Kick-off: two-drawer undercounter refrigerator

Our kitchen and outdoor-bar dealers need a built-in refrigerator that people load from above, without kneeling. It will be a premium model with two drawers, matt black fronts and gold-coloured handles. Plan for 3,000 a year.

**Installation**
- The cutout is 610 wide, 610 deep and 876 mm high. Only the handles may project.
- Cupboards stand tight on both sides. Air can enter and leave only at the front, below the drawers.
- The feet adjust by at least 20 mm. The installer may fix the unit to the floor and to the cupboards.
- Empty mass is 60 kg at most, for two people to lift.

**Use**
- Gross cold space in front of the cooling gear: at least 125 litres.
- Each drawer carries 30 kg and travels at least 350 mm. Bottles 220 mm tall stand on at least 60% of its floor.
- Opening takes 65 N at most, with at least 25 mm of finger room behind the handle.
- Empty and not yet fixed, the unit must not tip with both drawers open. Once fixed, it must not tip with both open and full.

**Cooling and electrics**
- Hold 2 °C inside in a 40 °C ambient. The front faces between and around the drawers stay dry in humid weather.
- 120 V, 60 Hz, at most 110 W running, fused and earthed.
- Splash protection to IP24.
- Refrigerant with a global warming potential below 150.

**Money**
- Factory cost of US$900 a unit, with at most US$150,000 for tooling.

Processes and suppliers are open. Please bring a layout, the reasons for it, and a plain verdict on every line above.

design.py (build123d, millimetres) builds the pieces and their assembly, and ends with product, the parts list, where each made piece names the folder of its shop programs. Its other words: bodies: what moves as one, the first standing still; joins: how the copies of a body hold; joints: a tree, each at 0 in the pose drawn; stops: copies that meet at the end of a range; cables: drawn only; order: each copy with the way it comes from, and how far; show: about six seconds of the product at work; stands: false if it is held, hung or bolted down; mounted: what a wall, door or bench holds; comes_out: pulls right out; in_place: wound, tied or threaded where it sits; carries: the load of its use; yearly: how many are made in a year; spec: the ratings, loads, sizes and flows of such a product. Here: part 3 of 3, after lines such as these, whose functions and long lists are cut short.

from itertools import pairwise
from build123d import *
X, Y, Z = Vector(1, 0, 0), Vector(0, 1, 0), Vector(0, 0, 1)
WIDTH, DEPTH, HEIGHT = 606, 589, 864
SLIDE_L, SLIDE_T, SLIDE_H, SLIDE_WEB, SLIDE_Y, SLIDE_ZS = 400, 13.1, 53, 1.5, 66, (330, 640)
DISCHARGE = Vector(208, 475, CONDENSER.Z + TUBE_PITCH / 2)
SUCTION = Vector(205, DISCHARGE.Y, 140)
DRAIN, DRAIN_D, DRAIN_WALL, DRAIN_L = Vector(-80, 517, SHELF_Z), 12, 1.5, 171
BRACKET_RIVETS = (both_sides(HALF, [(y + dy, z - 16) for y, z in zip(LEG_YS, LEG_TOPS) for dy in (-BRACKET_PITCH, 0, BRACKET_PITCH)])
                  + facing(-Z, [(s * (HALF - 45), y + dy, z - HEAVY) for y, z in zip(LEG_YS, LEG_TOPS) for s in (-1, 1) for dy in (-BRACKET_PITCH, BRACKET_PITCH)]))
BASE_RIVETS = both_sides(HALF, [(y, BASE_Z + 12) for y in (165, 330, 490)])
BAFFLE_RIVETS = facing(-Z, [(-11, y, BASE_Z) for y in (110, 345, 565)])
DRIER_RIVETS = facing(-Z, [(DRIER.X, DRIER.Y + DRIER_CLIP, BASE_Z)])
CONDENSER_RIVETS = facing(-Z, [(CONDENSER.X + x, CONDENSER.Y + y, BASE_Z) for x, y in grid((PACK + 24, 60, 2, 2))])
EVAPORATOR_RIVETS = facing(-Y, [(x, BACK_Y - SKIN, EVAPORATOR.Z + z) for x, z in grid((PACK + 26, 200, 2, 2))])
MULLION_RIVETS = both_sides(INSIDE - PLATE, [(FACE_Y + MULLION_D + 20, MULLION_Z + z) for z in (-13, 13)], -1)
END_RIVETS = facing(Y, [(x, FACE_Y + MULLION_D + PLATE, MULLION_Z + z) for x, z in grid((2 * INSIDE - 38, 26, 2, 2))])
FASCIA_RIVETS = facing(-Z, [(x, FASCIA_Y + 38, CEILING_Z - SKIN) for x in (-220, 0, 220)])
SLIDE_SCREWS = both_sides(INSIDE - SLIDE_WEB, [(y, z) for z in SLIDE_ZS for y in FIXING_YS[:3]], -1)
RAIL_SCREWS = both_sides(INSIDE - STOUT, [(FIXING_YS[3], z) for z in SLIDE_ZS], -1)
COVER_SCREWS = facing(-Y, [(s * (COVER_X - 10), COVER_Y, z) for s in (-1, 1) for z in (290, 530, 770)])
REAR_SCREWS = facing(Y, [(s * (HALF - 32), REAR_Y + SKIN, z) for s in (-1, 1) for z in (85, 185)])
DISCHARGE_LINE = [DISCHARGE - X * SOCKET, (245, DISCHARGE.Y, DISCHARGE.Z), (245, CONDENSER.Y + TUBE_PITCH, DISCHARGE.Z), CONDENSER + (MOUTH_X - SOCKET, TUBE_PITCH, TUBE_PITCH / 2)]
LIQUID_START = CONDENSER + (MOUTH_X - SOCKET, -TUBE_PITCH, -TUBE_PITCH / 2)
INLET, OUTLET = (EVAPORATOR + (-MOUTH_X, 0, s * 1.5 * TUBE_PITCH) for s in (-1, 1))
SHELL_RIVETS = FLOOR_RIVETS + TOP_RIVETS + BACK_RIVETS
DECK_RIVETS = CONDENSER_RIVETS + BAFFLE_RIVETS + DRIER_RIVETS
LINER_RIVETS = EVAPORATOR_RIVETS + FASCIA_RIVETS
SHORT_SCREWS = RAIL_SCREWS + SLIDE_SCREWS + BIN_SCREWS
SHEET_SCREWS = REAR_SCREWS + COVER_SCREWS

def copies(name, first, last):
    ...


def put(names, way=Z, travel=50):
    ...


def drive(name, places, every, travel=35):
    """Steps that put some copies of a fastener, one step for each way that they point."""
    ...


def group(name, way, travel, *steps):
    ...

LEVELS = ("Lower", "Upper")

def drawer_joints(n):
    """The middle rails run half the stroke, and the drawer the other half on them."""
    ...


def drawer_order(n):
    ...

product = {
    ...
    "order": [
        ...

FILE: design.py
        *group("base", -Z, 200, put("Base-1"), put(copies("Base nut", 1, 2) + copies("Compressor nut", 1, 4) + ["Earth stud-1"], -Z),
               {"put": copies("Base nut", 3, 4), "path": [Y * 10, Z * 150]},
               *group("baffle", Z, 200, put("Baffle-1"), put(["Fan-2", *copies("Wire grommet", 1, 2)], -X), put(copies("Fan screw", 5, 8), X), put(copies("Fan nut", 5, 8), -X)),
               *drive("Base rivet", BAFFLE_RIVETS, DECK_RIVETS)),
        *drive("Base rivet", CONDENSER_RIVETS, DECK_RIVETS),

        *group("compressor", Z, 80, put("Compressor-1"), put(copies("Compressor grommet", 1, 4), -Z), put(copies("Grommet sleeve", 1, 4))),
        put(copies("Compressor screw", 1, 4)), {"put": ["Discharge line-1", "Liquid line-1"], "path": [X * 45, Z * 20, X * 300]},
        {"group": "drier", "steps": [put("Drier-1"), put("Drier clip-1", -Y)]}, {"put": ["@drier"], "path": [Y * 15, Z * 200]}, *drive("Base rivet", DRIER_RIVETS, DECK_RIVETS),

        {"put": ["Suction loop-1"], "path": [X * 15, Z * 200]}, put("Coupling-1", Z, 120),
        put("Board tray-1"), *group("board", Z, 50, put("Main board-1"), put(["Power supply-1", "Fuse-1"])), put(copies("Board screw", 1, 4)),

        *group("hood", Z, 50, put("Board hood-1"), put(copies("Hood seal", 1, 2), -Z)), put(copies("Wave washer", 1, 2)), put(copies("Base screw", 1, 2)),
        {"put": ["Cord gland-1"], "path": [-Y * 10, Z * 60]}, put("Gland nut-1", Y), *[put("Earth " + c) for c in ("terminal-1", "nut-1", "terminal-2", "terminal-3", "nut-2")],
        *group("foamed cabinet", Z, 200,
               put("Liner-1"), put("Left liner-1", -X), put("Right liner-1", X),
               put(["Backing plate-1", "Backing plate-3"], -X), put(["Backing plate-2", "Backing plate-4"], X),
               put(copies("Cross breaker", 1, 2), -Y), put(copies("Upright breaker", 1, 2), -Y),
               *group("left side", -X, 80, put("Left side-1"), put("Side tab-1", -X)), *group("right side", X, 80, put("Right side-1"), put("Side tab-2", X)),
               put("Floor-1", -Z, 250), put("Top-1", Z, 700), *drive("Shell rivet", SHELL_RIVETS, SHELL_RIVETS),
               *group("bonded bracket", -Z, 200, put("Rear leg bracket-1"), put("Earth stud-2", -X), put("Earth terminal-4", X), put("Earth nut-3", X)),
               put(copies("Front leg bracket", 1, 2) + ["Rear leg bracket-2"], -Z, 200),
               *drive("Bracket rivet", BRACKET_RIVETS[:12], BRACKET_RIVETS), *drive("Bracket rivet", BRACKET_RIVETS[12:], BRACKET_RIVETS, 200), put(["Sleeve-1", "Drain tube-1"], -Z, 250),
               *[{"put": [c], "in_place": "poured"} for c in ("Liner sealant-1", "Liner sealant-2", "Cabinet foam-1")], put(copies("Port plug", 1, 2), Y),
               {"put": ["Sleeve plug-1", "Trough-1"], "path": [Z * 30, -Y * DEPTH]}),  # the putty is kneaded in once the lines and leads are through
        *drive("Side rivet", BASE_RIVETS, BASE_RIVETS), put(copies("Leg nut", 1, 4), -Z), put(copies("Leg", 1, 4), -Z, 80),
        {"group": "evaporator", "steps": [
            put("Evaporator fins-1"), put("Evaporator plate-1", -X), put("Evaporator plate-2", X), put(copies("Hairpin", 1, 2), X, 1000), put("Return bend-1", -X),
            {"group": "lines", "steps": [put("Accumulator-1"), put("Suction line-1"), put("Capillary-1", Y, 100), {"put": ["Reducer-1"], "path": [X * 15, -Y * 50]},
                                         {"put": ["Lagging-1"], "in_place": "wound"}]},
            {"put": ["@lines"], "path": [-X * 20, -Y * 150]}, put("Thermistor-2", -Y)]},
        {"put": ["@evaporator"], "path": [Z * 150, -Y * DEPTH]}, *drive("Liner rivet", EVAPORATOR_RIVETS, LINER_RIVETS),
        put("Left cover rail-1", -Y, DEPTH), *group("cover rail", -Y, DEPTH, put("Right cover rail-1"), put(copies("Wire grommet", 3, 4), Y)),
        *drive("Slide screw", RAIL_SCREWS, SHORT_SCREWS),
        *group("coil cover", -Y, DEPTH, put("Coil cover-1"), put(["Fan-1", *copies("Reed switch", 1, 2)], Y), put(copies("Fan screw", 1, 4), -Y), put(copies("Fan nut", 1, 4), Y)),
        *drive("Sheet screw", COVER_SCREWS, SHEET_SCREWS), put(["Thermistor-1", "Cable clip-1", "Cable clip-2"], -Y, DEPTH),
        *group("fascia", -Y, 100, put("Fascia-1"), put("Display-1", -Y), put("LED strip-2", -Z)), *drive("Liner rivet", FASCIA_RIVETS, LINER_RIVETS),
        *group("mullion", -Y, 100, put("Mullion-1"), put("Mullion foam-1", X, WIDTH), put(copies("Mullion spacer", 1, 2), -Y),
               *group("mullion face", -Y, 30, put("Mullion face-1"), put("Mullion heater-1", Y)), put(copies("Mullion screw", 1, 2), -Y), put(copies("Mullion nut", 1, 2), Y),
               put(copies("Mullion bracket", 1, 2), Y), *drive("End rivet", END_RIVETS, END_RIVETS), put("LED strip-1", -Z)),
        *drive("Mullion rivet", MULLION_RIVETS, MULLION_RIVETS),
        put([f"Slide {member}-{n}" for member in ("channel", "rail", "runner") for n in range(1, 5)], -Y, DEPTH),
        *drive("Slide screw", SLIDE_SCREWS, SHORT_SCREWS),
        put("Grille-1", -Y), put(copies("Base screw", 3, 4), -Y),
        *drawer_order(0), *drawer_order(1),
        {"put": ["Drain pan-1"], "path": [Z * 16, Y * 300]}, put("Rear cover-1", Y), *drive("Sheet screw", REAR_SCREWS, SHEET_SCREWS), put(copies("Anti-tip bracket", 1, 2), Y, 70), put("Plug-1", Y),
    ],
    "show": [{"move": {joint["name"]: out for joint in drawer_joints(n)}, "light": True, "seconds": 1.5} for n in (1, 0) for out in (SLIDE_L / 2, 0)],
    "carries": [{"on": [f"{name} bin-1"], "newtons": 320} for name in LEVELS],
    # The depth is 589 without handles and cord; the flows are the whole circuit, the condenser, the evaporator and the drain
    # Against splashes, the board lies under a hood that laps over the lip of its tray; its leads pass rubber seals, and the cord a gland
    "spec": {"size": [WIDTH, None, HEIGHT], "grams": 59000, "volts": 120, "watts": 90, "ip": 24, "use": "kitchen, outdoor", "celsius": [1, 43], "rpm": 3500,
             "hot": {"Mullion heater-1": 35},
             "loads": [{"on": f"Handle bar-{n}", "newtons": 67, "way": -Y} for n in (1, 2)],
             "flows": [{"of": "refrigerant R600a", "bar": 10, "in": DISCHARGE + X * 4, "out": SUCTION + X * 4, "bore": 0.6},
                       {"of": "refrigerant R600a", "bar": 10, "in": DISCHARGE_LINE[-1] - X * 20, "out": LIQUID_START - X * 20},
                       {"of": "refrigerant R600a", "bar": 5, "in": INLET + X * 30, "out": OUTLET + X * 30},
                       {"of": "water", "bar": 0, "in": DRAIN - Z * 5, "out": DRAIN - Z * (DRAIN_L - 5), "bore": 5}]},
    "stands": False,
    "mounted": [*copies("Anti-tip bracket", 1, 2), *copies("Side tab", 1, 2)],  # screwed to the floor, and to the cupboards on both sides
}
